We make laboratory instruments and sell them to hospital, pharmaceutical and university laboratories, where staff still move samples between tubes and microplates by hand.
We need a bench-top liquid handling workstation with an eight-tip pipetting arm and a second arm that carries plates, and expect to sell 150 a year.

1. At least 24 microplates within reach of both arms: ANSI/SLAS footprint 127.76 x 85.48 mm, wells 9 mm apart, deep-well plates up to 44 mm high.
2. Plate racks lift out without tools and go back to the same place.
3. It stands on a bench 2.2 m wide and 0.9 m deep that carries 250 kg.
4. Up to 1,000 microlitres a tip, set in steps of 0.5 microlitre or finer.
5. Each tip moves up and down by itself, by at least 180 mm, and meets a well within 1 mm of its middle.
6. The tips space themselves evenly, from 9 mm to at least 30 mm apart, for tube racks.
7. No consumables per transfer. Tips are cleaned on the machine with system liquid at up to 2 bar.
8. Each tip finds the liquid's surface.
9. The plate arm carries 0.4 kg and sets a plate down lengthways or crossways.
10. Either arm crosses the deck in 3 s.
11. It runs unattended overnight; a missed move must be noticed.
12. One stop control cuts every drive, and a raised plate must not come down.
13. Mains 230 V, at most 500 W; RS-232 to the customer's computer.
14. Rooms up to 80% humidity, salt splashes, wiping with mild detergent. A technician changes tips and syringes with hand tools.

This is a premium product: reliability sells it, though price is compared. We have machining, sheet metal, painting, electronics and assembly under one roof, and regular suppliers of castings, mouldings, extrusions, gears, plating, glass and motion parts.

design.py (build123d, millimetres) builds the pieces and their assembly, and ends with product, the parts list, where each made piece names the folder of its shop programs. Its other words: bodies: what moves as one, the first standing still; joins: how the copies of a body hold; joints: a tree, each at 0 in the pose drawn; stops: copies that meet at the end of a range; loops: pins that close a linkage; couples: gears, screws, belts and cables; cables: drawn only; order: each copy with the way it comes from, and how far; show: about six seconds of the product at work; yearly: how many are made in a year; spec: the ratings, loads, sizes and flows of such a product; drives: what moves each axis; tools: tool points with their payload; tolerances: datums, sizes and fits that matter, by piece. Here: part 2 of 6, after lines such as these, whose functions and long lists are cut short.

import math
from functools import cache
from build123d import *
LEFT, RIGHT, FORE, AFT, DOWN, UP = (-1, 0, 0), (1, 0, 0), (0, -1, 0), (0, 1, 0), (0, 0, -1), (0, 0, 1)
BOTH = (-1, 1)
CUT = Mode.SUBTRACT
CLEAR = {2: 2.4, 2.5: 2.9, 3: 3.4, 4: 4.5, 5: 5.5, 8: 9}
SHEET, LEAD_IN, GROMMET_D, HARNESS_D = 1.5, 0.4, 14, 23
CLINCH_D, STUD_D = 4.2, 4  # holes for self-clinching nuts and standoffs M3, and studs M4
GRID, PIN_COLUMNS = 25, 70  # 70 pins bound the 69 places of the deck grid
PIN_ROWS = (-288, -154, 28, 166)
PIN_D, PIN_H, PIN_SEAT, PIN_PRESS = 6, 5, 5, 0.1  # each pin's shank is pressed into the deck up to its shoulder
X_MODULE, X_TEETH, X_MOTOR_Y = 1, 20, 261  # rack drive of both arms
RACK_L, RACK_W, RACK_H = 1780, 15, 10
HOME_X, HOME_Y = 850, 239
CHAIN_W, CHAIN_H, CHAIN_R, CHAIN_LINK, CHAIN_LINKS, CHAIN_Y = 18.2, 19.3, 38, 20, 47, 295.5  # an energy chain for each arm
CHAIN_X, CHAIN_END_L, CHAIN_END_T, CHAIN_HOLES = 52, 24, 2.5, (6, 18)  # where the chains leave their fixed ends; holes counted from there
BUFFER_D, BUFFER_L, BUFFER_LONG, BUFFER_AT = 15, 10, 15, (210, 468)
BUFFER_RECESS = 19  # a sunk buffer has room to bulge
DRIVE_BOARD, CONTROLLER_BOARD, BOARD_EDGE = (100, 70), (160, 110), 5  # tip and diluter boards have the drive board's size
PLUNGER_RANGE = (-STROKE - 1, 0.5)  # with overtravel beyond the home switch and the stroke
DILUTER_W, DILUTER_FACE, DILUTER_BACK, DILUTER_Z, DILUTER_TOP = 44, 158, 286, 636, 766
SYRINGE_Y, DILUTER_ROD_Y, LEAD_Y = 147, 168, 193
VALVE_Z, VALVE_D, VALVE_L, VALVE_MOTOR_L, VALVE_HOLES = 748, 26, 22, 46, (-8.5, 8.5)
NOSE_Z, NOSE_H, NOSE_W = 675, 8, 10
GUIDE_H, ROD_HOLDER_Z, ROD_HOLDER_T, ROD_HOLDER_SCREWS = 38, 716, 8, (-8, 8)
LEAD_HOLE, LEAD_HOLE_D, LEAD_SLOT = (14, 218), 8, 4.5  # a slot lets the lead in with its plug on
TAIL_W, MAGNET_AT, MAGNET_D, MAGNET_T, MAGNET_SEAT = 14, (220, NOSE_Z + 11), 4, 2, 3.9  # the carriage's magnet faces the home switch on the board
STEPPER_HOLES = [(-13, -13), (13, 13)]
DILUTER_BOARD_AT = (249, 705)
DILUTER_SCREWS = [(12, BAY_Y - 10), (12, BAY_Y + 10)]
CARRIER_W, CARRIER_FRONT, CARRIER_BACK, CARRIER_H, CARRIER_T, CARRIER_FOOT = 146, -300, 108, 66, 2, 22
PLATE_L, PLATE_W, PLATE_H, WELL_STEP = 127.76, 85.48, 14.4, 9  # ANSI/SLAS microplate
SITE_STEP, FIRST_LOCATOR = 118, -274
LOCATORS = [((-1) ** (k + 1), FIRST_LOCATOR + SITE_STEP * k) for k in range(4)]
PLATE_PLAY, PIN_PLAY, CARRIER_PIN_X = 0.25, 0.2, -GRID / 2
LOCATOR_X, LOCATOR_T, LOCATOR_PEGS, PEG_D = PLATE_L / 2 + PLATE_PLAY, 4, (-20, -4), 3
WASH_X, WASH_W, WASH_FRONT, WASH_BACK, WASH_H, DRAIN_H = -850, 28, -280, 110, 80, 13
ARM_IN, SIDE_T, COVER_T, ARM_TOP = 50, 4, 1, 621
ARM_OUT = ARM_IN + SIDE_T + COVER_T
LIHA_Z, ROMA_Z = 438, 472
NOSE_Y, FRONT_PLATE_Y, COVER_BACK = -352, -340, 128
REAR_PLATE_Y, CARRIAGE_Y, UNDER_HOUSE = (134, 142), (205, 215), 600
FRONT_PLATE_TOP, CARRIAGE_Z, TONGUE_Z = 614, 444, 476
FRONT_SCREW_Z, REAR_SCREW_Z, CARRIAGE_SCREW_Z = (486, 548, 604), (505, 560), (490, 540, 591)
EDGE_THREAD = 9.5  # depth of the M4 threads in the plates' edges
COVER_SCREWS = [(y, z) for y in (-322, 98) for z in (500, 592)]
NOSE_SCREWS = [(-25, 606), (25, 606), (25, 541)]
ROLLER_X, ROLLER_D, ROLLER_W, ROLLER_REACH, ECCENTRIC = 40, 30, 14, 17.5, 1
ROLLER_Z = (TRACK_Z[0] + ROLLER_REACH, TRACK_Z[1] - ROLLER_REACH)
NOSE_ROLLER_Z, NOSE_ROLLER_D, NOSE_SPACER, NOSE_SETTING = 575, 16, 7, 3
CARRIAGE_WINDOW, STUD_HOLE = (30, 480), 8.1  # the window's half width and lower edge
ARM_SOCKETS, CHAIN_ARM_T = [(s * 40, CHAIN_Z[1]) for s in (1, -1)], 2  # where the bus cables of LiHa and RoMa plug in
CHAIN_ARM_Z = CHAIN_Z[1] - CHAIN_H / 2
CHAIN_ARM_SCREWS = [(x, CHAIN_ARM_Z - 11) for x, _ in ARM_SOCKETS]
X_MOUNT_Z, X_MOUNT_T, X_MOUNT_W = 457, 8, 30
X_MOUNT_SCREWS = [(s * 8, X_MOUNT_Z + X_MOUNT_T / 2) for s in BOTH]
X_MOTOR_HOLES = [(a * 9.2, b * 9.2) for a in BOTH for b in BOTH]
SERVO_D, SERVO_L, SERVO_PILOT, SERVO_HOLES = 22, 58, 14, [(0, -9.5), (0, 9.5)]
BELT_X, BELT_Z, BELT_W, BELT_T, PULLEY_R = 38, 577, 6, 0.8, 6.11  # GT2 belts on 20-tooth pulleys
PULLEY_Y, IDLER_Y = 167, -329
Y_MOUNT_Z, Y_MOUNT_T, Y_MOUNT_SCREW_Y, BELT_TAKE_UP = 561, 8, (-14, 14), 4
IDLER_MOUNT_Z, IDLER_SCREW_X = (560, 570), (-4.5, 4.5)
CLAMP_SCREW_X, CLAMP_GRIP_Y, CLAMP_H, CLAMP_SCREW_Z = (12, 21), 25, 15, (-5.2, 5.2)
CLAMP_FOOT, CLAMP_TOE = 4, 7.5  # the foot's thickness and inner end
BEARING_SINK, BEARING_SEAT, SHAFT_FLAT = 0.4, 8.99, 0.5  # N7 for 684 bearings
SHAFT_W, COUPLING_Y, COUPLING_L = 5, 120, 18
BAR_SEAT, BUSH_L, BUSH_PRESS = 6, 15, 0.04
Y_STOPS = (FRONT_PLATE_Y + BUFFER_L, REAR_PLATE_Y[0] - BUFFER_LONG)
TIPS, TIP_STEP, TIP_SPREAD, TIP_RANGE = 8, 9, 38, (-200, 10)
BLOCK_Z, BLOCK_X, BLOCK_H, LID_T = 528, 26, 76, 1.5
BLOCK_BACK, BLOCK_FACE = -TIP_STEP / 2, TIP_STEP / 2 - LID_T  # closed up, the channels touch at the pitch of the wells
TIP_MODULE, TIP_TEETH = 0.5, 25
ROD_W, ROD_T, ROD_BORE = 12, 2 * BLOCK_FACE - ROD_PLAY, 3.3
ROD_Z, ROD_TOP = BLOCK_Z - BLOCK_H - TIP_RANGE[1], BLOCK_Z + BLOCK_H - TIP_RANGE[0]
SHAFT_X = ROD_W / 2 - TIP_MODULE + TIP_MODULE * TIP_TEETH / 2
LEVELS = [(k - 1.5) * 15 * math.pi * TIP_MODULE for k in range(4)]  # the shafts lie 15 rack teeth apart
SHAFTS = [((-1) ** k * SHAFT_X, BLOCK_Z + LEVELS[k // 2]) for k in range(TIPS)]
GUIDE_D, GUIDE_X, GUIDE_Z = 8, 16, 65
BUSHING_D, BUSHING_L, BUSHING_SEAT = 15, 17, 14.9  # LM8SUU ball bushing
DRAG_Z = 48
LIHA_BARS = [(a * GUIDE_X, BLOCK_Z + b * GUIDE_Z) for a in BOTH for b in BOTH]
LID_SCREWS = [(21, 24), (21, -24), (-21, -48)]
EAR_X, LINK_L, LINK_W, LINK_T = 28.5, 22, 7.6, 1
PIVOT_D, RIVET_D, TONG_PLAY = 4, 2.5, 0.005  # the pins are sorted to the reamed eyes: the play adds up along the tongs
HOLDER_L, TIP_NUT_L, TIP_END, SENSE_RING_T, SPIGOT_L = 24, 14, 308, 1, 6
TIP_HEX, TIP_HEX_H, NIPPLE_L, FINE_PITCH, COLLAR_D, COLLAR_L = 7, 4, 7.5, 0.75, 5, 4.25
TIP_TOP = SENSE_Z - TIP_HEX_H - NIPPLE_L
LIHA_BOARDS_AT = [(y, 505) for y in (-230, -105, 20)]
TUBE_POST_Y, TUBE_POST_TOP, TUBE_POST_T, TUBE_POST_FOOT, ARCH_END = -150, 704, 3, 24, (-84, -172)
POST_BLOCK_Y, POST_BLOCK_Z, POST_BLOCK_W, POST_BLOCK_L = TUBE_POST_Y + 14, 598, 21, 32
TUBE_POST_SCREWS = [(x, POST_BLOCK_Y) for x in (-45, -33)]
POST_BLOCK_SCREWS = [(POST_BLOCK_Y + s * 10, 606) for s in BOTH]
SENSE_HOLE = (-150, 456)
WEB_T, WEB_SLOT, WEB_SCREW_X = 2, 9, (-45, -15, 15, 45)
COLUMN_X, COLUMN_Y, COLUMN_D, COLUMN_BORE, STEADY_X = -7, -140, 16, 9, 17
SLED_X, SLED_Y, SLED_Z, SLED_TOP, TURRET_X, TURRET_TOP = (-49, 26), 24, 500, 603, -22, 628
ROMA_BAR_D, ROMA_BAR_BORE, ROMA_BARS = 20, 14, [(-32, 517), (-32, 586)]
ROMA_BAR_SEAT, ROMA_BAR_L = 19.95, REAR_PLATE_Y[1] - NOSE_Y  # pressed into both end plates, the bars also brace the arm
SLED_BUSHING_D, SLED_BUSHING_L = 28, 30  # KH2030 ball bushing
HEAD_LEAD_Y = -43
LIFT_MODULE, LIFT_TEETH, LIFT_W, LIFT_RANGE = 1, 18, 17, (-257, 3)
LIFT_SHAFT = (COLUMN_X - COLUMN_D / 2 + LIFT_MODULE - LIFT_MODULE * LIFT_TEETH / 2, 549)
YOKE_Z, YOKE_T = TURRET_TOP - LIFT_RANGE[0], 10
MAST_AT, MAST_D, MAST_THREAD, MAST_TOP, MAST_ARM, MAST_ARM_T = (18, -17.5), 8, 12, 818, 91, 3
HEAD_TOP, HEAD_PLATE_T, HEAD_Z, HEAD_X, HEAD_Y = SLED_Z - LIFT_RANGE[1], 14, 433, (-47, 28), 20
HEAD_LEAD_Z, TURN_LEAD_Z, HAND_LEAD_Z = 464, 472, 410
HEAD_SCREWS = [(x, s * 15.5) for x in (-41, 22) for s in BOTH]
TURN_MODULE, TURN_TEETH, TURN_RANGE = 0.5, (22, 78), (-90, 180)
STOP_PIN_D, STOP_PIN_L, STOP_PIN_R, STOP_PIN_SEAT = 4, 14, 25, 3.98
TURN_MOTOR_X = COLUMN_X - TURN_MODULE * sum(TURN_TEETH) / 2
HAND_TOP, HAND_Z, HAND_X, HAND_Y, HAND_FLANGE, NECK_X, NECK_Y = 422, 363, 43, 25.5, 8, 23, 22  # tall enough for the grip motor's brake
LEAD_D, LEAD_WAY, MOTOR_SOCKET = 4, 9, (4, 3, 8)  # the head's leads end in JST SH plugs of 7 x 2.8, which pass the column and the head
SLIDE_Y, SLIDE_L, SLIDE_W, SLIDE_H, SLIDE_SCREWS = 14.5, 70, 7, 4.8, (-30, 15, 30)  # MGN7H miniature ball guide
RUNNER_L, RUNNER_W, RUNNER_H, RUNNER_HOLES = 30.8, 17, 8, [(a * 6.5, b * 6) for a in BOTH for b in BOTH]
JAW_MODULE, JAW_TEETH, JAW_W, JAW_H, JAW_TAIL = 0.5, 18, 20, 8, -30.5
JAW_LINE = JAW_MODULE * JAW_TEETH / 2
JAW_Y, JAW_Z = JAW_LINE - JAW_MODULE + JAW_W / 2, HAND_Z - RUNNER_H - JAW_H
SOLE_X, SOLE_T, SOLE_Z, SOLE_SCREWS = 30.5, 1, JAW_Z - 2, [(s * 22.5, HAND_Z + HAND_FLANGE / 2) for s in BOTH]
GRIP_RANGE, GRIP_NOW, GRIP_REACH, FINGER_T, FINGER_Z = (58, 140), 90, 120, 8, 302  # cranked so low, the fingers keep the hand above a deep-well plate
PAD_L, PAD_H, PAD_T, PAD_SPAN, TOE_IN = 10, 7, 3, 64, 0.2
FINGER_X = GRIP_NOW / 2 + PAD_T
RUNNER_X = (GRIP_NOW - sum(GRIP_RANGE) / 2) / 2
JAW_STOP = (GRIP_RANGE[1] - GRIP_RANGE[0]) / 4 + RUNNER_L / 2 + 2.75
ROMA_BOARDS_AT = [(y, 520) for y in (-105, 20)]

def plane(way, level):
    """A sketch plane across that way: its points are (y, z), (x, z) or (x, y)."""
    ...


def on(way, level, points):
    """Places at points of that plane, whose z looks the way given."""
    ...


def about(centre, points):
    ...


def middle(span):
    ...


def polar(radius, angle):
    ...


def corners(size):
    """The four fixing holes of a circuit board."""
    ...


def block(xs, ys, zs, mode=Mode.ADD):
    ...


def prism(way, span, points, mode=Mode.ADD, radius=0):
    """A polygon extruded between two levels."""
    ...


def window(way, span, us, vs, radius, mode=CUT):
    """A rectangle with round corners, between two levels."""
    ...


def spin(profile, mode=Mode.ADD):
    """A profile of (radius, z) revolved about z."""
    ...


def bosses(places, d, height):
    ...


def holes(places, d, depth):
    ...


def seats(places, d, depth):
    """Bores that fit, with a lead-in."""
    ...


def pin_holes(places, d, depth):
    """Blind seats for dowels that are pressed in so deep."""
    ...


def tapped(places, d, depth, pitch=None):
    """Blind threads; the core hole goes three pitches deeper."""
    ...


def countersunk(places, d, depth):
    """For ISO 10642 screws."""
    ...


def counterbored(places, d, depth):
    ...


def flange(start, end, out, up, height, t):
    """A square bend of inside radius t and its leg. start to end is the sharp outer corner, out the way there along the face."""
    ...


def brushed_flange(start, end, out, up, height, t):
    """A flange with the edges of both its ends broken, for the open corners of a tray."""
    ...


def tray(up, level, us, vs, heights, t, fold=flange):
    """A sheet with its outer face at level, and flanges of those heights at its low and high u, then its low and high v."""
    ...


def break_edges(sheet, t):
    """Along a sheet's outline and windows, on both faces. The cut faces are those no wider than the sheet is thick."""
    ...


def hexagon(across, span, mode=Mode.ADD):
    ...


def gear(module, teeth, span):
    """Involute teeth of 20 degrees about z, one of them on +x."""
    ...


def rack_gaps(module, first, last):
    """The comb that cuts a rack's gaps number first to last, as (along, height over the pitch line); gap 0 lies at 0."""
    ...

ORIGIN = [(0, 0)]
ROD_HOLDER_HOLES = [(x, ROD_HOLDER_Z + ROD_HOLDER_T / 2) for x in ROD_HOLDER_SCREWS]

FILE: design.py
@cache
def make_diluter_frame():
    with BuildPart() as frame:
        tray(RIGHT, -DILUTER_W / 2, (DILUTER_FACE, DILUTER_BACK), (DILUTER_Z, DILUTER_TOP), (DILUTER_W, 0, DILUTER_W, 0), SHEET)
        window(AFT, (DILUTER_FACE, DILUTER_FACE + SHEET), (-NOSE_W / 2 - 1, NOSE_W / 2 + 1), (NOSE_Z + PLUNGER_RANGE[0], NOSE_Z + NOSE_H + PLUNGER_RANGE[1]), 0.75)  # its ends stop the carriage
        holes(on(FORE, DILUTER_FACE, [(0, VALVE_Z)]), 7.2, SHEET)
        holes(on(FORE, DILUTER_FACE, [(x, VALVE_Z) for x in VALVE_HOLES] + ROD_HOLDER_HOLES), CLEAR[3], SHEET)
        holes(on(DOWN, DILUTER_Z, [(0, LEAD_Y)]), 22.2, SHEET)
        holes(on(DOWN, DILUTER_Z, [LEAD_HOLE]), LEAD_HOLE_D, SHEET)
        block((LEAD_HOLE[0], DILUTER_W), [LEAD_HOLE[1] + s * LEAD_SLOT / 2 for s in BOTH], (DILUTER_Z, DILUTER_Z + SHEET), CUT)
        holes(on(DOWN, DILUTER_Z, about((0, LEAD_Y), STEPPER_HOLES) + DILUTER_SCREWS + [(0, DILUTER_ROD_Y)]), CLEAR[3], SHEET)
        holes(on(LEFT, -DILUTER_W / 2, about(DILUTER_BOARD_AT, corners(DRIVE_BOARD[::-1]))), CLINCH_D, SHEET)
    return frame.part


@cache
def make_diluter_rod():
    with BuildPart() as rod:
        length = ROD_HOLDER_Z + ROD_HOLDER_T - DILUTER_Z - SHEET
        spin([(0, 0), (2.98, 0), (2.98, length - 0.5), (2.5, length), (0, length)])
        tapped(on(DOWN, 0, ORIGIN), 3, 7)
    return rod.part


@cache
def make_rod_holder():
    """It steadies the guide rod's upper end against the carriage's tilt."""
    with BuildPart() as holder:
        face = DILUTER_FACE + SHEET - DILUTER_ROD_Y
        block((-12, 12), (face, 6), (0, ROD_HOLDER_T))
        seats(on(DOWN, 0, ORIGIN), 6, ROD_HOLDER_T)
        tapped(on(FORE, face, [(x, ROD_HOLDER_T / 2) for x in ROD_HOLDER_SCREWS]), 3, 6)
    return holder.part


NUT_D, NUT_H = 12, 22


@cache
def make_plunger_carriage():
    """It holds the lead nut and runs on the guide rod; its nose carries the plunger, and its tail the magnet."""
    with BuildPart() as carriage:
        back, end = DILUTER_FACE + SHEET + 1, MAGNET_AT[0] + 8
        half = [(NOSE_W / 2, SYRINGE_Y - 5), (NOSE_W / 2, back + 1), (9, back + 7), (9, LEAD_Y + 7), (TAIL_W / 2, LEAD_Y + 13), (TAIL_W / 2, end)]
        with BuildSketch() as plan:
            Polygon(*half, *[(-x, y) for x, y in half[::-1]], align=None)
            fillet(plan.vertices(), 4.5)
        extrude(amount=GUIDE_H)
        block((-NOSE_W, NOSE_W), (SYRINGE_Y - 5, back), (NOSE_H, GUIDE_H), CUT)
        block((-NOSE_W, NOSE_W), (DILUTER_ROD_Y + 10, end), (NUT_H, GUIDE_H), CUT)
        seats(on(UP, GUIDE_H, [(0, DILUTER_ROD_Y)]), 6, GUIDE_H)
        seats(on(UP, NUT_H, [(0, LEAD_Y)]), NUT_D, NUT_H)
        holes(on(UP, NOSE_H, [(0, SYRINGE_Y)]), CLEAR[3], NOSE_H)
        holes(on(LEFT, -TAIL_W / 2, [(MAGNET_AT[0], MAGNET_AT[1] - NOSE_Z)]), MAGNET_SEAT, MAGNET_T)
    return carriage.part


# ================================================================ Carriers and wash station
@cache
def make_carrier(brushed=True):
    with BuildPart() as carrier:
        half, t, fold = CARRIER_W / 2, CARRIER_T, brushed_flange if brushed else flange
        tray(DOWN, CARRIER_H, (-half, half), (CARRIER_FRONT, CARRIER_BACK), (CARRIER_H - 6, CARRIER_H - 6, CARRIER_H - 2 * t, CARRIER_H - 2 * t), t, fold)
        for y, reach in ((CARRIER_FRONT, CARRIER_FOOT), (CARRIER_BACK - t, PIN_ROWS[-1] + 12 - CARRIER_BACK)):  # feet over the first and the last row of pins
            fold((2 * t - half, y, 0), (half - 2 * t, y, 0), DOWN, AFT, reach, t)
        columns = [(k - 2.5) * GRID for k in range(6)]
        holes(on(DOWN, 0, [(x, y) for x in columns for y in PIN_ROWS[::3] if x != CARRIER_PIN_X]), PIN_D + 1.5, t)
        holes(on(DOWN, 0, [(CARRIER_PIN_X, PIN_ROWS[0])]), PIN_D + PIN_PLAY, t)  # this hole locates the carrier, and the slot keeps it from swinging
        with BuildSketch() as slot:
            with Locations((CARRIER_PIN_X, PIN_ROWS[-1])):
                SlotCenterToCenter(2, PIN_D + PIN_PLAY, rotation=90)
        extrude(slot.sketch, t, mode=CUT)
        holes(on(UP, CARRIER_H, [(side * (LOCATOR_X + x), y) for side, y in LOCATORS for x in LOCATOR_PEGS]), PEG_D + 0.2, t)
    return carrier.part


@cache
def make_locator(staked=True):
    """It parts two plate sites, and its cross bar bounds the ends of both plates. Its pegs are heat staked under the carrier."""
    with BuildPart() as locator:
        gap, head_d, head_h = (SITE_STEP - PLATE_W) / 2 - PLATE_PLAY, 1.5 * PEG_D, PEG_D / 2
        with BuildSketch() as plan:
            Polygon((-26, -gap), (0, -gap), (0, -gap - 6), (5, -gap - 6), (5, gap + 6), (0, gap + 6), (0, gap), (-26, gap), align=None)
        extrude(amount=LOCATOR_T, taper=2)
        chamfer(locator.faces().sort_by(Axis.Z)[-1].edges(), 1.5)
        with BuildSketch():  # cored from below
            with Locations(*[(-12, s * gap / 2) for s in BOTH]):
                RectangleRounded(23, gap - 4, 1.5)
        extrude(amount=LOCATOR_T - 2, taper=2, mode=CUT)
        pegs = [(x, 0) for x in LOCATOR_PEGS]
        bosses(on(DOWN, 0, pegs), PEG_D, CARRIER_T)
        bosses(on(DOWN, -CARRIER_T, pegs), *((head_d, head_h) if staked else (PEG_D, head_h * (head_d / PEG_D) ** 2)))
    return locator.part


WASH_WELLS = [(0, -255 + TIP_STEP * k) for k in range(TIPS)]
WASH_TROUGH, WASH_FLOOR = (-170, WASH_BACK - 16), 9


@cache
def make_wash_station():
    """Eight cleaning wells that spill into the waste trough."""
    with BuildPart() as wash:
        half = WASH_W / 2
        block((-half, half), (WASH_FRONT, WASH_BACK), (0, WASH_H))
        window(UP, (WASH_FLOOR, WASH_H), (4 - half, half - 4), WASH_TROUGH, 8.5)
        window(UP, (WASH_H - 12, WASH_H), (4 - half, half - 4), (WASH_FRONT + 8, WASH_TROUGH[0] + 20), 8.5)
        holes(on(UP, WASH_H - 12, WASH_WELLS), 6, 40)
        tapped(on(AFT, WASH_BACK, [(0, DRAIN_H)]), 10, 9, 1)  # for the drain fitting
        holes(on(AFT, WASH_BACK, [(0, DRAIN_H)]), 7, 20)
        for side in BOTH:  # it stands between two columns of deck pins
            for y in PIN_ROWS[1:3]:
                window(UP, (0, PIN_H + 1), sorted((side * (GRID - PIN_D - 0.3) / 2, side * (half + 6))), (y - 3.3, y + 3.3), 3.2)
    return wash.part


# ================================================================ Pieces of both arms
FRONT_SCREWS = [(middle((NOSE_Y, FRONT_PLATE_Y)), z) for z in FRONT_SCREW_Z]
REAR_SCREWS = [(middle(REAR_PLATE_Y), z) for z in REAR_SCREW_Z]
Y_MOUNT_SCREWS = [(PULLEY_Y + y, Y_MOUNT_Z + Y_MOUNT_T / 2) for y in Y_MOUNT_SCREW_Y]
BAR_L = REAR_PLATE_Y[0] + BAR_SEAT - NOSE_Y
CARRIAGE_SCREWS = [(middle(CARRIAGE_Y), z) for z in CARRIAGE_SCREW_Z]
ROLLERS = [(s * ROLLER_X, z) for s in BOTH for z in ROLLER_Z]
IDLER_SCREWS = [(BELT_X + x, middle(IDLER_MOUNT_Z)) for x in IDLER_SCREW_X]


@cache
def make_x_carriage():
    """With their nuts loose, the upper rollers slide along their track and come out through the window; the carriage then tilts off the beam."""
    with BuildPart() as plate:
        (front, back), (half, sill), head = CARRIAGE_Y, CARRIAGE_WINDOW, ROLLER_Z[1] + STUD_HOLE / 2
        block((-ARM_IN, ARM_IN), CARRIAGE_Y, (CARRIAGE_Z, UNDER_HOUSE))
        with BuildSketch(plane(AFT, front)) as opening:
            with Locations((0, middle((sill, head)))):
                RectangleRounded(2 * half, head - sill, 4)
            with Locations((0, ROLLER_Z[1])):
                SlotCenterToCenter(2 * ROLLER_X, STUD_HOLE)
            with Locations(LIFT_SHAFT):  # for the lift's motor
                Circle(SERVO_D / 2 + 1.5)
        extrude(opening.sketch, back - front, dir=AFT, mode=CUT)
        holes(on(AFT, back, ROLLERS[::2]), STUD_HOLE, back - front)
        holes(on(AFT, back, ARM_SOCKETS), 12, back - front)
        holes(on(AFT, back, CHAIN_ARM_SCREWS), 4, back - front)
        holes(on(FORE, front, X_MOUNT_SCREWS), CLEAR[4], back - front)
        for way, x in ((LEFT, -ARM_IN), (RIGHT, ARM_IN)):
            tapped(on(way, x, CARRIAGE_SCREWS + [BUFFER_AT]), 4, EDGE_THREAD)
    return plate.part


@cache
def make_chain_arm():
    """It reaches round the X motor, and carries the energy chain's moving end."""
    with BuildPart() as arm:
        t, inner, root, tongue, far = CHAIN_ARM_T, CARRIAGE_WINDOW[0], CARRIAGE_Y[1], CHAIN_END_L / 2, CHAIN_Y + CHAIN_W / 2
        bar = X_MOTOR_Y + 17, CHAIN_Y - CHAIN_W / 2 - 1
        half = [(inner, bar[0]), (inner, root + 2 * t), (ARM_IN, root + 2 * t), (ARM_IN, bar[1]), (tongue, bar[1]), (tongue, far)]
        prism(UP, (CHAIN_ARM_Z - t, CHAIN_ARM_Z), half + [(-x, y) for x, y in half[::-1]])
        for s in BOTH:
            flange((s * inner, root, CHAIN_ARM_Z), (s * ARM_IN, root, CHAIN_ARM_Z), FORE, DOWN, 18, t)
        holes(on(FORE, root, CHAIN_ARM_SCREWS), CLEAR[4], t)
        holes(on(UP, CHAIN_ARM_Z, [(x - tongue, CHAIN_Y) for x in CHAIN_HOLES]), 3, t)
    return arm.part


@cache
def make_x_motor_mount():
    with BuildPart() as mount:
        face = CARRIAGE_Y[1] - X_MOTOR_Y
        block((-X_MOUNT_W / 2, X_MOUNT_W / 2), (face, 17), (0, X_MOUNT_T))
        seats(on(UP, X_MOUNT_T, ORIGIN), 21, 2.5)
        holes(on(UP, X_MOUNT_T, ORIGIN), 10, X_MOUNT_T)
        holes(on(UP, X_MOUNT_T, X_MOTOR_HOLES), CLEAR[3], X_MOUNT_T)
        holes(on(UP, X_MOUNT_T, [(0, HOME_Y - X_MOTOR_Y)]), 5, X_MOUNT_T)
        tapped(on(FORE, face, [(x, z - X_MOUNT_Z) for x, z in X_MOUNT_SCREWS]), 4, 11.5)
    return mount.part


@cache
def make_x_pinion():
    with BuildPart() as pinion:
        gear(X_MODULE, X_TEETH, (0, RACK_H))
        bosses(on(UP, RACK_H, ORIGIN), 16, 7)
        holes(on(DOWN, 0, ORIGIN), 6, RACK_H + 7)
        holes(on(RIGHT, 8, [(0, RACK_H + 3.5)]), 4, 8)
    return pinion.part


def side_plate(bottom, side, y_mount, boards=(), facing=(), tube_post=False):
    """boards: those that it carries. facing: those on the other side plate, whose screws are reached through it."""
    with BuildPart() as plate:
        low, step, end = bottom + 4, CARRIAGE_Y[0] - 7, CARRIAGE_Y[1] + 2
        tongue = [(step, low), (step, TONGUE_Z), (end, TONGUE_Z)] if low < TONGUE_Z else [(end, low)]
        prism(RIGHT, (0, SIDE_T), [(NOSE_Y, low), *tongue, (end, UNDER_HOUSE), (COVER_BACK, UNDER_HOUSE), (COVER_BACK, FRONT_PLATE_TOP), (NOSE_Y, FRONT_PLATE_TOP)], radius=2.5)
        for y, _ in LIHA_BOARDS_AT:
            window(RIGHT, (0, SIDE_T), (y - 37, y + 37), (low + 26, 585), 10)
            window(RIGHT, (0, SIDE_T), (y - 73, y - 53), (low + 26, 585), 8)
        countersunk(on(RIGHT, SIDE_T, FRONT_SCREWS + REAR_SCREWS + CARRIAGE_SCREWS + POST_BLOCK_SCREWS * tube_post), 4, SIDE_T)
        holes(on(RIGHT, SIDE_T, COVER_SCREWS), 3, SIDE_T)
        holes(on(RIGHT, SIDE_T, [p for at in boards or facing for p in about(at, corners(DRIVE_BOARD))]), CLINCH_D if boards else 7, SIDE_T)
        if y_mount:  # the motor slides back to tension its belt
            with BuildSketch(Plane.YZ) as slots:
                with Locations(*Y_MOUNT_SCREWS):
                    SlotCenterToCenter(BELT_TAKE_UP, CLEAR[4])
            extrude(slots.sketch, SIDE_T, dir=RIGHT, mode=CUT)
        if tube_post:
            holes(on(RIGHT, SIDE_T, [SENSE_HOLE]), GROMMET_D + 2, SIDE_T)
        elif boards:  # for the tie that holds the head's cables
            holes(on(RIGHT, SIDE_T, [(HEAD_LEAD_Y + s * 7, 596) for s in BOTH]), 5, SIDE_T)
        if side < 0:
            mirror(about=Plane.YZ, mode=Mode.REPLACE)
    return plate.part


def front_plate(bottom, bars, bar_d, shafts, belts, stop, web=(), stop_sunk=0):
    with BuildPart() as plate:
        t = FRONT_PLATE_Y - NOSE_Y
        block((-ARM_IN, ARM_IN), (NOSE_Y, FRONT_PLATE_Y), (bottom + 4, FRONT_PLATE_TOP))
        seats(on(AFT, FRONT_PLATE_Y, bars), bar_d, t)
        holes(on(FORE, NOSE_Y, shafts), 7.5, t)
        seats(on(FORE, NOSE_Y, shafts), BEARING_SEAT, 4 + BEARING_SINK)
        counterbored(on(FORE, NOSE_Y, [(s * x, z) for s in belts for x, z in IDLER_SCREWS]), 3, t)
        for points, d in (([stop], 4), (NOSE_SCREWS, 3)):
            holes(on(FORE, NOSE_Y, points), d, t)
        if stop_sunk:
            holes(on(AFT, FRONT_PLATE_Y, [stop]), BUFFER_RECESS, stop_sunk)
        with BuildSketch(plane(AFT, NOSE_Y)) as slot:  # the nose roller is set down onto its track, then locked
            with Locations((0, NOSE_ROLLER_Z)):
                SlotCenterToCenter(NOSE_SETTING, CLEAR[5], rotation=90)
        extrude(slot.sketch, t, dir=AFT, mode=CUT)
        for way, x in ((LEFT, -ARM_IN), (RIGHT, ARM_IN)):
            tapped(on(way, x, FRONT_SCREWS), 4, EDGE_THREAD)
        if web:
            tapped(on(DOWN, bottom + 4, web), 3, 7)
    return plate.part


def rear_plate(bottom, bars, bar_d, bar_seat, shafts, belts, stop, home, cable, web=()):
    with BuildPart() as plate:
        front, back = REAR_PLATE_Y
        block((-ARM_IN, ARM_IN), REAR_PLATE_Y, (bottom + 4, UNDER_HOUSE))
        seats(on(FORE, front, bars), bar_d, bar_seat)
        seats(on(AFT, back, shafts), SERVO_PILOT, back - front)
        for points, d in (([p for at in shafts for p in about(at, SERVO_HOLES)], CLEAR[2]), ([stop], 4), ([home], 5), ([cable], HARNESS_D)):
            holes(on(FORE, front, points), d, back - front)
        for s in belts:
            window(AFT, REAR_PLATE_Y, (s * BELT_X - 9.5, s * BELT_X + 9.5), (BELT_Z - 6, BELT_Z + 6), 3.5)
        for way, x in ((LEFT, -ARM_IN), (RIGHT, ARM_IN)):
            tapped(on(way, x, REAR_SCREWS), 4, EDGE_THREAD)
        if web:
            tapped(on(DOWN, bottom + 4, web), 3, 7)
    return plate.part


def arm_cover(bottom, side, lips, brushed, tube_post=False):
    """lips: how far the lower and the upper edge are folded in."""
    with BuildPart() as cover:
        tray(LEFT, ARM_OUT, (NOSE_Y, COVER_BACK), (bottom, ARM_TOP), (0, 0, *lips), COVER_T)
        if tube_post:  # the notch lets the cover come off sideways
            block((0, ARM_IN + 0.5), [POST_BLOCK_Y + s * (POST_BLOCK_L / 2 + 1) for s in BOTH], (ARM_TOP - COVER_T, ARM_TOP), CUT)
        if brushed:
            break_edges(cover, COVER_T)
        holes(on(RIGHT, ARM_OUT, COVER_SCREWS), CLEAR[3], COVER_T)
        if tube_post:
            holes(on(RIGHT, ARM_OUT, [SENSE_HOLE]), GROMMET_D, COVER_T)
        if side < 0:
            mirror(about=Plane.YZ, mode=Mode.REPLACE)
    return cover.part


def nose_cover(bottom):
    with BuildPart() as cover:
        window(AFT, (-SHEET, 0), (-ARM_OUT, ARM_OUT), (bottom, ARM_TOP), 2 * SHEET, Mode.ADD)
        holes(on(AFT, 0, NOSE_SCREWS), CLEAR[3], SHEET)
        holes(on(AFT, 0, [(0, NOSE_ROLLER_Z)]), 9 + NOSE_SETTING, SHEET)
    return cover.part


@cache
def make_roller_spacer():
    with BuildPart() as spacer:
        spin([(2.6, 0), (4, 0), (4, NOSE_SPACER - 0.3), (3.7, NOSE_SPACER), (2.6, NOSE_SPACER)])
    return spacer.part


@cache
def make_y_motor_mount():
    with BuildPart() as mount:
        reach = ARM_IN - BELT_X
        block((-reach, reach), (-20, 20), (0, Y_MOUNT_T))
        seats(on(DOWN, 0, ORIGIN), SERVO_PILOT, Y_MOUNT_T)
        holes(on(UP, Y_MOUNT_T, SERVO_HOLES), CLEAR[2], Y_MOUNT_T)
        tapped(on(RIGHT, reach, [(y, Y_MOUNT_T / 2) for y in Y_MOUNT_SCREW_Y]), 4, EDGE_THREAD)
    return mount.part


@cache
def make_idler_mount():
    with BuildPart() as mount:
        face, height = FRONT_PLATE_Y - IDLER_Y, IDLER_MOUNT_Z[1] - IDLER_MOUNT_Z[0]
        block((-8, 8), (face, 6), (0, height))
        holes(on(UP, height, ORIGIN), 3, height)
        holes(on(FORE, face, [(x, height / 2) for x in IDLER_SCREW_X]), 3, 6 - face)
    return mount.part


BELT_IN, CLAMP_IN = BELT_X - PULLEY_R - BELT_T, BLOCK_X + 0.5
CLAMP_RELIEF, CLAMP_RELIEF_D = (CLAMP_IN - 1.4, 1.4), 4.4  # for the corner that the clamp wraps


@cache
def make_belt_clamp():
    """Its foot is screwed to the face of what the belt moves; its arm reaches back along the belt. The LiHa's buffers meet the foot, in line with the belt's pull."""
    with BuildPart() as clamp:
        inner, grip = CLAMP_IN, (CLAMP_GRIP_Y - 8, CLAMP_GRIP_Y + 8)
        with BuildSketch(Plane.XY.offset(-CLAMP_H / 2)) as plan:
            Polygon((CLAMP_TOE, -CLAMP_FOOT), (inner + 3, -CLAMP_FOOT), (inner + 3, grip[0] - 4), (BELT_IN, grip[0]), (BELT_IN, grip[1]),
                    (inner, grip[1]), (inner, 0), (CLAMP_TOE, 0), align=None)
            with Locations(CLAMP_RELIEF):
                Circle(CLAMP_RELIEF_D / 2, mode=CUT)
        extrude(amount=CLAMP_H)
        countersunk(on(FORE, -CLAMP_FOOT, [(x, 0) for x in CLAMP_SCREW_X]), 3, CLAMP_FOOT)
        holes(on(RIGHT, BELT_IN, [(CLAMP_GRIP_Y, z) for z in CLAMP_SCREW_Z]), 2.5, BELT_IN - inner)
    return clamp.part


@cache
def make_belt_cap():
    with BuildPart() as cap:
        with BuildSketch():
            RectangleRounded(14, CLAMP_H + 3, 2)
            with Locations(*[(0, z) for z in CLAMP_SCREW_Z]):
                Circle(CLEAR[2.5] / 2, mode=CUT)
        extrude(amount=SHEET)
    return cap.part


SHAFT_ENDS, JOURNAL_L, SQUARE_BORE = (NOSE_Y + BEARING_SINK, COUPLING_Y + 7.5), 8, SHAFT_W + 0.06
COUPLING_SCREW_Z = (4, 12)
FLAT_AT, FLAT_L = COUPLING_Y + COUPLING_SCREW_Z[0] - SHAFT_ENDS[0], 4


@cache
def make_square_shaft():
    """The front journal is pressed into its bearing; the rear one has a flat for the coupling's set screw."""
    with BuildPart() as shaft:
        length = SHAFT_ENDS[1] - SHAFT_ENDS[0]
        block((-SHAFT_W / 2, SHAFT_W / 2), (-SHAFT_W / 2, SHAFT_W / 2), (JOURNAL_L, length - JOURNAL_L))
        spin([(0, 0), (1.7, 0), (2.003, 0.3), (2.003, length / 2), (1.99, length / 2), (1.99, length - 0.3), (1.7, length), (0, length)])
        block((2 - SHAFT_FLAT, 2), (-2, 2), (FLAT_AT - FLAT_L / 2, FLAT_AT + FLAT_L / 2), CUT)
    return shaft.part


@cache
def make_coupling():
    with BuildPart() as coupling:
        spin([(2, 0), (4.7, 0), (5, 0.3), (5, COUPLING_L - 0.3), (4.7, COUPLING_L), (2, COUPLING_L)])
        holes(on(RIGHT, 5, [(0, z) for z in COUPLING_SCREW_Z]), 3, 5)
    return coupling.part


def square_bore(length):
    block(*[(-SQUARE_BORE / 2, SQUARE_BORE / 2)] * 2, (0, length), CUT)


# ================================================================ Pipetting arm
LIHA_FRONT_STOP, LIHA_REAR_STOP = ((s * CLAMP_SCREW_X[1], BELT_Z) for s in (1, -1))
LIHA_HOME, LIHA_CABLE = (0, BLOCK_Z + GUIDE_Z), (-35, 462)
POCKET_FLOOR, POCKET_D, PINION_HUB = -1.5, TIP_MODULE * (TIP_TEETH + 2) + 0.7, 9.5
WEB_FRONT, WEB_REAR = ([(x, middle(ys)) for x in WEB_SCREW_X] for ys in ((NOSE_Y, FRONT_PLATE_Y), REAR_PLATE_Y))


def make_liha_left_plate():
    return side_plate(LIHA_Z, -1, True, boards=LIHA_BOARDS_AT, tube_post=True)


def make_liha_right_plate():
    return side_plate(LIHA_Z, 1, True, facing=LIHA_BOARDS_AT)


def make_liha_front_plate():
    return front_plate(LIHA_Z, LIHA_BARS, GUIDE_D, SHAFTS, BOTH, LIHA_FRONT_STOP, WEB_FRONT, CLAMP_FOOT)


def make_liha_rear_plate():
    return rear_plate(LIHA_Z, LIHA_BARS, GUIDE_D, BAR_SEAT, SHAFTS, BOTH, LIHA_REAR_STOP, LIHA_HOME, LIHA_CABLE, WEB_REAR)


def make_liha_left_cover(brushed=True):
    return arm_cover(LIHA_Z, -1, (6, 38), brushed, tube_post=True)


def make_liha_right_cover(brushed=True):
    return arm_cover(LIHA_Z, 1, (6, 38), brushed)


def make_liha_nose():
    return nose_cover(LIHA_Z)


@cache
def make_liha_web(brushed=True):
    """The arm's floor: it braces the frame against sway along x. The rods hang through its slot."""
    with BuildPart() as web:
        half = ARM_IN + SIDE_T - 0.5
        window(UP, (-WEB_T, 0), (-half, half), (NOSE_Y + 0.5, REAR_PLATE_Y[1] + 10), 2, Mode.ADD)
        window(UP, (-WEB_T, 0), (-WEB_SLOT, WEB_SLOT), (Y_STOPS[0] - 3, Y_STOPS[1] + 3), 4)
        if brushed:
            break_edges(web, WEB_T)
        holes(on(UP, 0, WEB_FRONT + WEB_REAR), CLEAR[3], WEB_T)
    return web.part

@cache
def make_channel_block():
    """Every second block is turned round, so that its ball bushings and screw heads lie in its neighbours' wide holes."""
    with BuildPart() as channel:
        t = BLOCK_FACE - BLOCK_BACK
        quarter = [(EAR_X, 4), (BLOCK_X, 7.5), (BLOCK_X, GUIDE_Z - 7), (EAR_X, GUIDE_Z - 3.5), (EAR_X, BLOCK_H)]
        half = [(x, -z) for x, z in quarter[::-1]] + quarter
        prism(AFT, (BLOCK_BACK, BLOCK_FACE), half + [(-x, -z) for x, z in half], radius=3.5)
        block((-ROD_W / 2 - 0.05, ROD_W / 2 + 0.05), (-BLOCK_FACE, BLOCK_FACE), (-BLOCK_H, BLOCK_H), CUT)
        with BuildSketch(plane(AFT, POCKET_FLOOR)) as pockets:
            with Locations(*[(SHAFT_X / 2, z) for z in LEVELS]):
                Rectangle(SHAFT_X, POCKET_D)
            with Locations(*[(SHAFT_X, z) for z in LEVELS]):
                Circle(POCKET_D / 2)
        extrude(pockets.sketch, BLOCK_FACE - POCKET_FLOOR, dir=AFT, mode=CUT)
        for points, d in (([(s * SHAFT_X, z) for s in BOTH for z in LEVELS], PINION_HUB), ([(-GUIDE_X, s * GUIDE_Z) for s in BOTH], BUSHING_D + 1),
                          (LID_SCREWS, 2.5), ([(-x, z) for x, z in LID_SCREWS], 5.5), ([(x, BELT_Z - BLOCK_Z) for x in CLAMP_SCREW_X], 3)):
            holes(on(AFT, BLOCK_FACE, points), d, t)
        seats(on(AFT, BLOCK_FACE, [(GUIDE_X, s * GUIDE_Z) for s in BOTH]), BUSHING_SEAT, t)
        tapped(on(LEFT, -EAR_X, ORIGIN) + on(RIGHT, EAR_X, ORIGIN), 3, 7.5)
        holes(on(LEFT, -BLOCK_X, [(0, DRAG_Z)]), 3, BLOCK_X - ROD_W / 2)  # for the drag plunger
        holes(on(LEFT, -BLOCK_X, [(0, DRAG_Z)]), CLEAR[3], 11)
    return channel.part


@cache
def make_channel_lid():
    with BuildPart() as lid:
        window(AFT, (0, LID_T), (0.5 - BLOCK_X, BLOCK_X - 0.5), (-53, 44), 2, Mode.ADD)
        window(AFT, (0, LID_T), (-7.5, 7.5), (1 - BLOCK_H, BLOCK_H - 1), 2, Mode.ADD)  # it guides the rod over the block's whole height
        for points, d in (([(s * SHAFT_X, z) for s in BOTH for z in LEVELS], 8), (LID_SCREWS, CLEAR[2.5]), ([(-x, z) for x, z in LID_SCREWS], 5.5)):
            holes(on(AFT, LID_T, points), d, LID_T)
    return lid.part


TIP_PINION_Z = (POCKET_FLOOR - BLOCK_BACK, BLOCK_FACE - BLOCK_BACK - 0.2)


@cache
def make_tip_pinion():
    with BuildPart() as pinion:
        gear(TIP_MODULE, TIP_TEETH, TIP_PINION_Z)
        bosses(on(UP, 0, ORIGIN), PINION_HUB - 0.06, TIP_PINION_Z[0])
        square_bore(TIP_PINION_Z[1])
    return pinion.part


ROD_GAPS = (-14, 177)  # counted from the lowest shaft


@cache
def make_tip_rod():
    """A hollow rack; the channel's tube runs down its bore."""
    with BuildPart() as rod:
        length, first = ROD_TOP - ROD_Z, BLOCK_Z + LEVELS[0] - ROD_Z
        with BuildSketch():
            Rectangle(ROD_W, ROD_T)
            Circle(ROD_BORE / 2, mode=CUT)
        extrude(amount=length)
        prism(AFT, (-ROD_T, ROD_T), [(ROD_W / 2 - TIP_MODULE + h, first + s) for s, h in rack_gaps(TIP_MODULE, *ROD_GAPS)], CUT)
        holes(on(UP, length, ORIGIN) + on(DOWN, 0, ORIGIN), 4, 9)
    return rod.part


TUBE_GRIP, TUBE_BORE, TIP_FIT, FERRULE_R, TIP_THREAD_L = 1.9, 2.2, 2.05, 4.25, 8.25
TIP_NUT_Z = TIP_TOP - COLLAR_L + TIP_THREAD_L + 3 * FINE_PITCH


@cache
def make_rod_cap():
    """It grips the tube, so that no tug reaches the tip, and ends the rod's way down."""
    with BuildPart() as cap:
        r = TUBE_GRIP / 2
        spin([(r, -7), (1.6, -7), (2, -6.6), (2, -1.5), (1.6, -1.5), (1.6, 0), (FERRULE_R, 0), (FERRULE_R, 5), (FERRULE_R - 1, 6), (r, 6)])
    return cap.part


def nipple(level, way):
    """A stub M6 x 0.75 with its relief, up (1) or down (-1) from that level."""
    spin([(r, level + way * z) for r, z in ((0, 0), (2.4, 0), (2.4, 1.5), (3, 1.5), (3, NIPPLE_L - 0.5), (2.5, NIPPLE_L), (0, NIPPLE_L))])


@cache
def make_holder_stud():
    """It joins the holder to the rod, and ends the rod's way up."""
    with BuildPart() as stud_:
        hexagon(TIP_HEX, (-TIP_HEX_H, 0))
        spin([(0, 0), (1.6, 0), (1.6, 1.5), (2, 1.5), (2, 6.6), (1.6, 7), (0, 7)])
        nipple(-TIP_HEX_H, -1)
        holes(on(UP, 7, ORIGIN), TUBE_BORE, 7 + TIP_HEX_H + NIPPLE_L)
    return stud_.part


@cache
def make_tip_holder():
    """It insulates the tip from the rod, for level sensing."""
    with BuildPart() as holder:
        spin([(TUBE_BORE / 2, 0), (FERRULE_R, 0), (FERRULE_R, HOLDER_L), (TUBE_BORE / 2, HOLDER_L)])
        tapped(on(UP, HOLDER_L, ORIGIN) + on(DOWN, 0, ORIGIN), 6, TIP_THREAD_L, FINE_PITCH)
    return holder.part


@cache
def make_tip_seat():
    """Its plain collar centres the sense ring, and its bore squeezes the tube onto the tip's spigot. A spanner holds it while the nut is turned."""
    with BuildPart() as seat:
        hexagon(TIP_HEX, (-TIP_HEX_H, 0))
        bosses(on(UP, 0, ORIGIN), 6, SENSE_RING_T)
        nipple(SENSE_RING_T, 1)
        nipple(-TIP_HEX_H, -1)
        holes(on(UP, SENSE_RING_T + NIPPLE_L, ORIGIN), TIP_FIT, SENSE_RING_T + TIP_HEX_H + 2 * NIPPLE_L)
    return seat.part


@cache
def make_tip_nut():
    """It turns freely on the tip, and draws the tip's collar against the seat."""
    with BuildPart() as nut:
        spin([(0, -TIP_NUT_L - 4), (2.5, -TIP_NUT_L - 4), (FERRULE_R, -TIP_NUT_L), (FERRULE_R, 0), (0, 0)])
        tapped(on(UP, 0, ORIGIN), 6, TIP_THREAD_L, FINE_PITCH)
        holes(on(UP, 0, ORIGIN), TIP_FIT + 0.05, TIP_NUT_L + 4)
    return nut.part


@cache
def make_tip_collar():
    with BuildPart() as collar:
        spin([(TIP_FIT / 2, -COLLAR_L), (COLLAR_D / 2, -COLLAR_L), (COLLAR_D / 2, 0), (TIP_FIT / 2, 0)])
    return collar.part


TIP_L, TIP_BORE = TIP_TOP - TIP_END, 0.7


@cache
def make_tip():
    """The channel's tube, of 1.2 bore, is pushed over the spigot at its top."""
    with BuildPart() as tip:
        top, r = TIP_L + SPIGOT_L, TIP_BORE / 2
        spin([(r, 0), (0.6, 0), (1, 5), (1, TIP_L), (0.75, TIP_L), (0.75, top - 0.5), (0.58, top), (r, top)])
    return tip.part


def tong_link(ends):
    with BuildPart() as link:
        with BuildSketch():
            with Locations((middle((0 if len(ends) == 1 else ends[0], ends[-1])), 0)):
                SlotCenterToCenter(LINK_L * len(ends), LINK_W)
            Circle(PIVOT_D / 2, mode=CUT)
            with Locations(*[(x, 0) for x in ends]):
                Circle(RIVET_D / 2, mode=CUT)
        extrude(amount=LINK_T)
    return link.part


@cache
def make_tong_rivet(staked=True):
    """Its tail is spun over one link; the other turns on its shoulder."""
    with BuildPart() as rivet:
        r, grip, tail, head, head_h = (RIVET_D - TONG_PLAY) / 2, 2 * LINK_T + 0.1, 1, 1.75, 0.6
        end, length = (head, head_h) if staked else (tail, head_h * (head / tail) ** 2)
        spin([(0, 1), (2.2, 1), (2.2, 0), (r, 0), (r, -grip), (end, -grip), (end, -grip - length), (0, -grip - length)])
    return rivet.part


@cache
def make_long_link():
    return tong_link((-LINK_L, LINK_L))


@cache
def make_short_link():
    return tong_link((LINK_L,))


@cache
def make_tube_post():
    """It holds the end of the arch over the pipetting arm."""
    with BuildPart() as post:
        xs, lug, t = (-54, -18), ARCH_END[0] - 20, TUBE_POST_T
        tray(AFT, TUBE_POST_Y, xs, (POST_BLOCK_TOP, TUBE_POST_TOP - 2 * t), (0, 0, TUBE_POST_FOOT, 0), t)
        flange((xs[0], TUBE_POST_Y + t, TUBE_POST_TOP), (xs[1], TUBE_POST_Y + t, TUBE_POST_TOP), UP, FORE, 12, t)
        prism(UP, (TUBE_POST_TOP - t, TUBE_POST_TOP), [(lug, ARCH_END[1] - 18), (xs[1], ARCH_END[1] - 18), (xs[1], TUBE_POST_Y - 6), (lug, TUBE_POST_Y - 6)])
        holes(on(UP, TUBE_POST_TOP, [ARCH_END]), 20.5, t)
        holes(on(DOWN, POST_BLOCK_TOP, TUBE_POST_SCREWS), CLEAR[4], t)
    return post.part


POST_BLOCK_TOP = ARM_TOP + 0.5


@cache
def make_post_block():
    """It carries the tube post on the side plate, clear of the cover."""
    with BuildPart() as seat:
        block((-ARM_IN, POST_BLOCK_W - ARM_IN), [POST_BLOCK_Y + s * POST_BLOCK_L / 2 for s in BOTH], (POST_BLOCK_Z, POST_BLOCK_TOP))
        tapped(on(UP, POST_BLOCK_TOP, TUBE_POST_SCREWS) + on(LEFT, -ARM_IN, POST_BLOCK_SCREWS), 4, EDGE_THREAD)
    return seat.part


# ================================================================ Gripper arm; y counts from the column
ROMA_STOP, ROMA_HOME, ROMA_CABLE = (0, 512), (8, 590), (35, 490)
SLEEVE_D, LIFT_HUB, LIFT_HUB_L, LIFT_RELIEF = 22, 12, 6, (7.5, 7)
LIFT_PLAY = 0.07  # the acetal hubs take up half of it when warm and damp
SLEEVE_L, SLEEVE_FLANGE, SLEEVE_SCREWS = SLED_Y - LIFT_W / 2 - 0.1, (36, 3), [(0, -14), (0, 14)]


def make_roma_left_plate():
    return side_plate(ROMA_Z, -1, False, facing=ROMA_BOARDS_AT)


def make_roma_right_plate():
    return side_plate(ROMA_Z, 1, True, boards=ROMA_BOARDS_AT)


def make_roma_front_plate():
    return front_plate(ROMA_Z, ROMA_BARS, ROMA_BAR_SEAT, [LIFT_SHAFT], (1,), ROMA_STOP)


def make_roma_rear_plate():
    return rear_plate(ROMA_Z, ROMA_BARS, ROMA_BAR_SEAT, REAR_PLATE_Y[1] - REAR_PLATE_Y[0], [LIFT_SHAFT], (1,), ROMA_STOP, ROMA_HOME, ROMA_CABLE)


def make_roma_left_cover(brushed=True):
    return arm_cover(ROMA_Z, -1, (0, 28), brushed)


def make_roma_right_cover(brushed=True):
    return arm_cover(ROMA_Z, 1, (24, 14), brushed)


def make_roma_nose():
    return nose_cover(ROMA_Z)


@cache
def make_sled():
    """It runs on the arm's two bars; the column and the steady rod pass through it."""
    with BuildPart() as sled:
        left, right = SLED_X
        with BuildSketch(Plane.XZ) as side:
            Polygon((left, SLED_Z), (right, SLED_Z), (right, TURRET_TOP), (TURRET_X, TURRET_TOP), (TURRET_X, SLED_TOP), (left, SLED_TOP), align=None)
            fillet(side.vertices().sort_by_distance((TURRET_X, SLED_TOP, 0))[0], 11)
            with Locations((right, 544)):
                RectangleRounded(56, 40, 11, mode=CUT)
        extrude(amount=SLED_Y, both=True)
        seats(on(AFT, SLED_Y, ROMA_BARS) + on(FORE, -SLED_Y, ROMA_BARS), SLED_BUSHING_D, SLED_Y)
        for x, d in ((COLUMN_X, COLUMN_D), (STEADY_X, GUIDE_D)):
            holes(on(UP, TURRET_TOP, [(x, 0)]), d + 1, TURRET_TOP - SLED_Z)
            seats(on(UP, TURRET_TOP, [(x, 0)]) + on(DOWN, SLED_Z, [(x, 0)]), d + 2, BUSH_L)
        seats(on(FORE, -SLED_Y, [LIFT_SHAFT]), LIFT_HUB + 2, SLED_Y)
        seats(on(AFT, SLED_Y, [LIFT_SHAFT]), SLEEVE_D, SLED_Y + LIFT_W / 2 + 0.1)
        tapped(on(FORE, -SLED_Y, [(x, BELT_Z) for x in CLAMP_SCREW_X]) + on(AFT, SLED_Y, about(LIFT_SHAFT, SLEEVE_SCREWS)), 3, 8)
        tapped(on(UP, TURRET_TOP, [MAST_AT]), MAST_D, MAST_THREAD + 2)
    return sled.part


@cache
def make_lift_pinion():
    """It slides along the greased square shaft under the column's load, so it is of acetal."""
    with BuildPart() as pinion:
        length = LIFT_W + 2 * LIFT_HUB_L
        bosses(on(UP, 0, ORIGIN), LIFT_HUB - LIFT_PLAY, length)
        gear(LIFT_MODULE, LIFT_TEETH, (LIFT_HUB_L, length - LIFT_HUB_L))
        square_bore(length)
        holes(on(DOWN, 0, ORIGIN) + on(UP, length, ORIGIN), *LIFT_RELIEF)
    return pinion.part


@cache
def make_pinion_sleeve():
    """The lift pinion's rear hub runs in it. It is of stainless steel, whose bore keeps its size in damp air."""
    with BuildPart() as sleeve:
        r, rim, top = SLEEVE_D / 2 - 0.02, SLEEVE_FLANGE[0] / 2, SLEEVE_L + SLEEVE_FLANGE[1]
        spin([(LIFT_HUB / 2, 0), (r - 0.5, 0), (r, 1), (r, SLEEVE_L), (rim, SLEEVE_L), (rim, top), (LIFT_HUB / 2, top)])
        seats(on(DOWN, 0, ORIGIN), LIFT_HUB, top)
        holes(on(UP, top, SLEEVE_SCREWS), CLEAR[3], SLEEVE_FLANGE[1])
    return sleeve.part


COLUMN_Z, COLUMN_GAPS = HEAD_TOP - HEAD_PLATE_T, (-5, 85)  # gaps counted from the lift shaft
COLUMN_L = YOKE_Z + YOKE_T - COLUMN_Z


@cache
def make_column():
    """A round, hollow rack; the head's two cables run down its bore."""
    with BuildPart() as column:
        r = COLUMN_D / 2 - 0.02
        spin([(COLUMN_BORE / 2, 0), (r, 0), (r, COLUMN_L), (COLUMN_BORE / 2, COLUMN_L)])
        prism(AFT, (-r, r), [(LIFT_MODULE - COLUMN_D / 2 - h, LIFT_SHAFT[1] - COLUMN_Z + s) for s, h in rack_gaps(LIFT_MODULE, *COLUMN_GAPS)], CUT)
    return column.part


def rod_seats(t, half, way):
    """Bores for the column and the steady rod, each with a set screw from the front."""
    for x, d in ((COLUMN_X, COLUMN_D), (STEADY_X, GUIDE_D)):
        seats(on(way, t * (way == UP), [(x, 0)]), d, t)
        holes(on(FORE, -half, [(x, t / 2)]), 4, half)


YOKE_Y = 12


@cache
def make_yoke():
    with BuildPart() as yoke:
        window(UP, (0, YOKE_T), (COLUMN_X - 12, STEADY_X + 9), (-YOKE_Y, YOKE_Y), 3, Mode.ADD)
        rod_seats(YOKE_T, YOKE_Y, DOWN)
    return yoke.part


@cache
def make_mast():
    with BuildPart() as mast:
        length, r = MAST_TOP - TURRET_TOP, MAST_D / 2
        spin([(0, -MAST_THREAD), (r - 0.8, -MAST_THREAD), (r, 0.8 - MAST_THREAD), (r, length), (0, length)])
        tapped(on(UP, length, ORIGIN), 3, 7)
    return mast.part


@cache
def make_mast_arm():
    with BuildPart() as arm:
        window(UP, (0, MAST_ARM_T), (-6, MAST_ARM + 7), (-5, 5), 2, Mode.ADD)
        holes(on(UP, MAST_ARM_T, ORIGIN), CLEAR[3], MAST_ARM_T)
        holes(on(UP, MAST_ARM_T, [(MAST_ARM, 0)]), 3, MAST_ARM_T)
    return arm.part


@cache
def make_head_plate():
    """Its top stands above the turn motor's encoder, and is the lift's upper stop."""
    with BuildPart() as plate:
        window(UP, (0, HEAD_PLATE_T), HEAD_X, (-HEAD_Y, HEAD_Y), 4, Mode.ADD)
        rod_seats(HEAD_PLATE_T, HEAD_Y, UP)
        holes(on(UP, HEAD_PLATE_T, [(TURN_MOTOR_X, 0)]), SERVO_D + 1, HEAD_PLATE_T)
        counterbored(on(UP, HEAD_PLATE_T, HEAD_SCREWS), 3, HEAD_PLATE_T)
    return plate.part


# The hand's pin meets one of the head's two at each end of the turn.
STOP_PIN_ANGLE = (TURN_RANGE[1] - TURN_RANGE[0]) / 2 + 2 * math.degrees(math.asin(STOP_PIN_D / 2 / STOP_PIN_R))
HAND_PIN, HEAD_PINS = polar(STOP_PIN_R, -middle(TURN_RANGE)), [polar(STOP_PIN_R, s * STOP_PIN_ANGLE) for s in BOTH]
HAND_SCREWS = [polar(14, angle) for angle in (90, 210, 330)]


HEAD_H, HEAD_BEARINGS, HEAD_FLOOR, HEAD_SHOULDER = COLUMN_Z - HEAD_Z, 20, 4, 2
HEAD_SEAT, BEARING_GAP = 18.99, HEAD_BEARINGS - HEAD_SHOULDER - 2 * 5  # N7 for two 6800 bearings


@cache
def make_head_housing():
    with BuildPart() as housing:
        window(UP, (0, HEAD_H), HEAD_X, (-HEAD_Y, HEAD_Y), 4, Mode.ADD)
        window(UP, (HEAD_BEARINGS, HEAD_H), (TURN_MOTOR_X - 4, COLUMN_X + 21), (-13, 13), 7)
        holes(on(UP, HEAD_H, [(TURN_MOTOR_X, 0)]), SERVO_D + 1, HEAD_H - HEAD_FLOOR)
        holes(on(DOWN, 0, [(TURN_MOTOR_X, 0)]), SERVO_PILOT, HEAD_FLOOR)
        holes(on(DOWN, 0, about((TURN_MOTOR_X, 0), SERVO_HOLES)), CLEAR[2], HEAD_FLOOR)
        holes(on(DOWN, 0, [(COLUMN_X, 0)]), 17, HEAD_BEARINGS)
        seats(on(UP, HEAD_BEARINGS, [(COLUMN_X, 0)]), HEAD_SEAT, HEAD_BEARINGS - HEAD_SHOULDER)
        holes(on(RIGHT, HEAD_X[1], [(0, HEAD_LEAD_Z - HEAD_Z)]), LEAD_WAY, 17)
        tapped(on(UP, HEAD_H, HEAD_SCREWS), 3, 9)
        pin_holes(on(DOWN, 0, about((COLUMN_X, 0), HEAD_PINS)), STOP_PIN_SEAT, STOP_PIN_L / 2)
    return housing.part


SPINDLE_TEETH_Z, SPINDLE_THREAD = (2.5, 8.5), 10


@cache
def make_spindle():
    """The gear wheel on the gripper, and its stem."""
    with BuildPart() as spindle:
        seat, low, end = HEAD_Z + HEAD_SHOULDER - HAND_TOP, SPINDLE_TEETH_Z[0], HEAD_Z + HEAD_BEARINGS + SPINDLE_THREAD - HAND_TOP
        gear(TURN_MODULE, TURN_TEETH[1], SPINDLE_TEETH_Z)
        spin([(0, 0), (17, 0), (17, low), (6.25, low), (6.25, seat), (5, seat), (5, end - 0.5), (4.5, end), (0, end)])
        countersunk(on(UP, SPINDLE_TEETH_Z[1], HAND_SCREWS), 3, SPINDLE_TEETH_Z[1])
    return spindle.part


def bearing_spacer(bore, d):
    with BuildPart() as spacer:
        spin([(bore / 2, 0), (d / 2, 0), (d / 2, BEARING_GAP), (bore / 2, BEARING_GAP)])
    return spacer.part


def make_inner_spacer():
    return bearing_spacer(10.1, 12.5)


def make_outer_spacer():
    return bearing_spacer(16, 18.9)


def small_pinion(module, teeth, width, shaft):
    """Its D-shaped bore takes the flat of the motor's shaft; retaining compound keeps it there."""
    with BuildPart() as pinion:
        gear(module, teeth, (0, width))
        with BuildSketch():
            Circle(shaft / 2 + 0.02)
            with Locations((shaft - SHAFT_FLAT + 0.02, 0)):
                Rectangle(shaft, shaft, mode=CUT)
        extrude(amount=width, mode=CUT)
    return pinion.part


def make_turn_pinion():
    return small_pinion(TURN_MODULE, TURN_TEETH[0], 6.5, 4)


def make_grip_pinion():
    return small_pinion(JAW_MODULE, JAW_TEETH, JAW_H, 3)


HAND_H, HAND_FLOOR, GRIP_MOTOR_HOLES = HAND_TOP - HAND_Z, 4, [(-5.8, 0), (5.8, 0)]
SLIDE_HOLES = [(s * x, -s * SLIDE_Y) for s in (1, -1) for x in SLIDE_SCREWS]
JAW_STOPS = [(s * end * JAW_STOP, -s * (SLIDE_Y + 6.3)) for s in (1, -1) for end in BOTH]


@cache
def make_gripper_body():
    """Its flange carries a ball guide for each jaw. The motor goes in from above, with its socket in the open slot."""
    with BuildPart() as body:
        window(UP, (0, HAND_FLANGE), (-HAND_X, HAND_X), (-HAND_Y, HAND_Y), 2, Mode.ADD)
        window(UP, (HAND_FLANGE, HAND_H), (-NECK_X, NECK_X), (-NECK_Y, NECK_Y), 2, Mode.ADD)
        holes(on(UP, HAND_H, ORIGIN), 17, HAND_H - HAND_FLOOR)
        block((0, NECK_X), (-4, 4), (HAND_LEAD_Z - HAND_Z - 6, HAND_H), CUT)
        holes(on(UP, HAND_FLOOR, ORIGIN), 7, HAND_FLOOR)
        holes(on(UP, HAND_FLOOR, GRIP_MOTOR_HOLES), CLEAR[2], HAND_FLOOR)
        tapped(on(UP, HAND_H, HAND_SCREWS), 3, 9)
        pin_holes(on(UP, HAND_H, [HAND_PIN]), STOP_PIN_SEAT, STOP_PIN_L / 2)
        tapped(on(DOWN, 0, SLIDE_HOLES), 2, 5)
        holes(on(DOWN, 0, JAW_STOPS), 3, HAND_FLANGE)
        for way, y in ((FORE, -HAND_Y), (AFT, HAND_Y)):
            tapped(on(way, y, [(x, z - HAND_Z) for x, z in SOLE_SCREWS]), 3, 6.5)
    return body.part


@cache
def make_gripper_sole():
    """A pan under the racks and guides, which keeps their grease off the plates."""
    with BuildPart() as sole:
        half, height = HAND_Y + SOLE_T, HAND_Z + HAND_FLANGE - SOLE_Z
        tray(UP, SOLE_Z, (-SOLE_X, SOLE_X), (-half, half), (0, 0, height, height), SOLE_T)
        holes(on(FORE, -half, SOLE_SCREWS) + on(AFT, half, SOLE_SCREWS), CLEAR[3], SOLE_T)
    return sole.part


FINGER_SCREWS, JAW_GAPS = [(s * 5, JAW_H / 2) for s in BOTH], (-18, 12)  # gaps counted from the pinion
JAW_SCREWS, JAW_SINK = about((RUNNER_X, JAW_Y - SLIDE_Y), RUNNER_HOLES), 2


@cache
def make_jaw():
    """The front one: its finger is at +x, its teeth look to +y. It hangs on its guide's runner, and touches nothing else but the pinion."""
    with BuildPart() as jaw:
        block((JAW_TAIL, FINGER_X), (-JAW_W / 2, JAW_W / 2), (0, JAW_H))
        prism(UP, (0, JAW_H), [(s, JAW_Y - JAW_LINE + h) for s, h in rack_gaps(JAW_MODULE, *JAW_GAPS)], CUT)
        tapped(on(RIGHT, FINGER_X, FINGER_SCREWS), 3, 9)
        holes(on(DOWN, 0, JAW_SCREWS), CLEAR[2], JAW_H)
        holes(on(DOWN, 0, JAW_SCREWS), 4.2, JAW_SINK)
    return jaw.part


PADS = [(0, -GRIP_REACH - PAD_SPAN / 2), (TOE_IN, -GRIP_REACH + PAD_SPAN / 2)]  # how deep it is sunk, and where: the toe's and the heel's
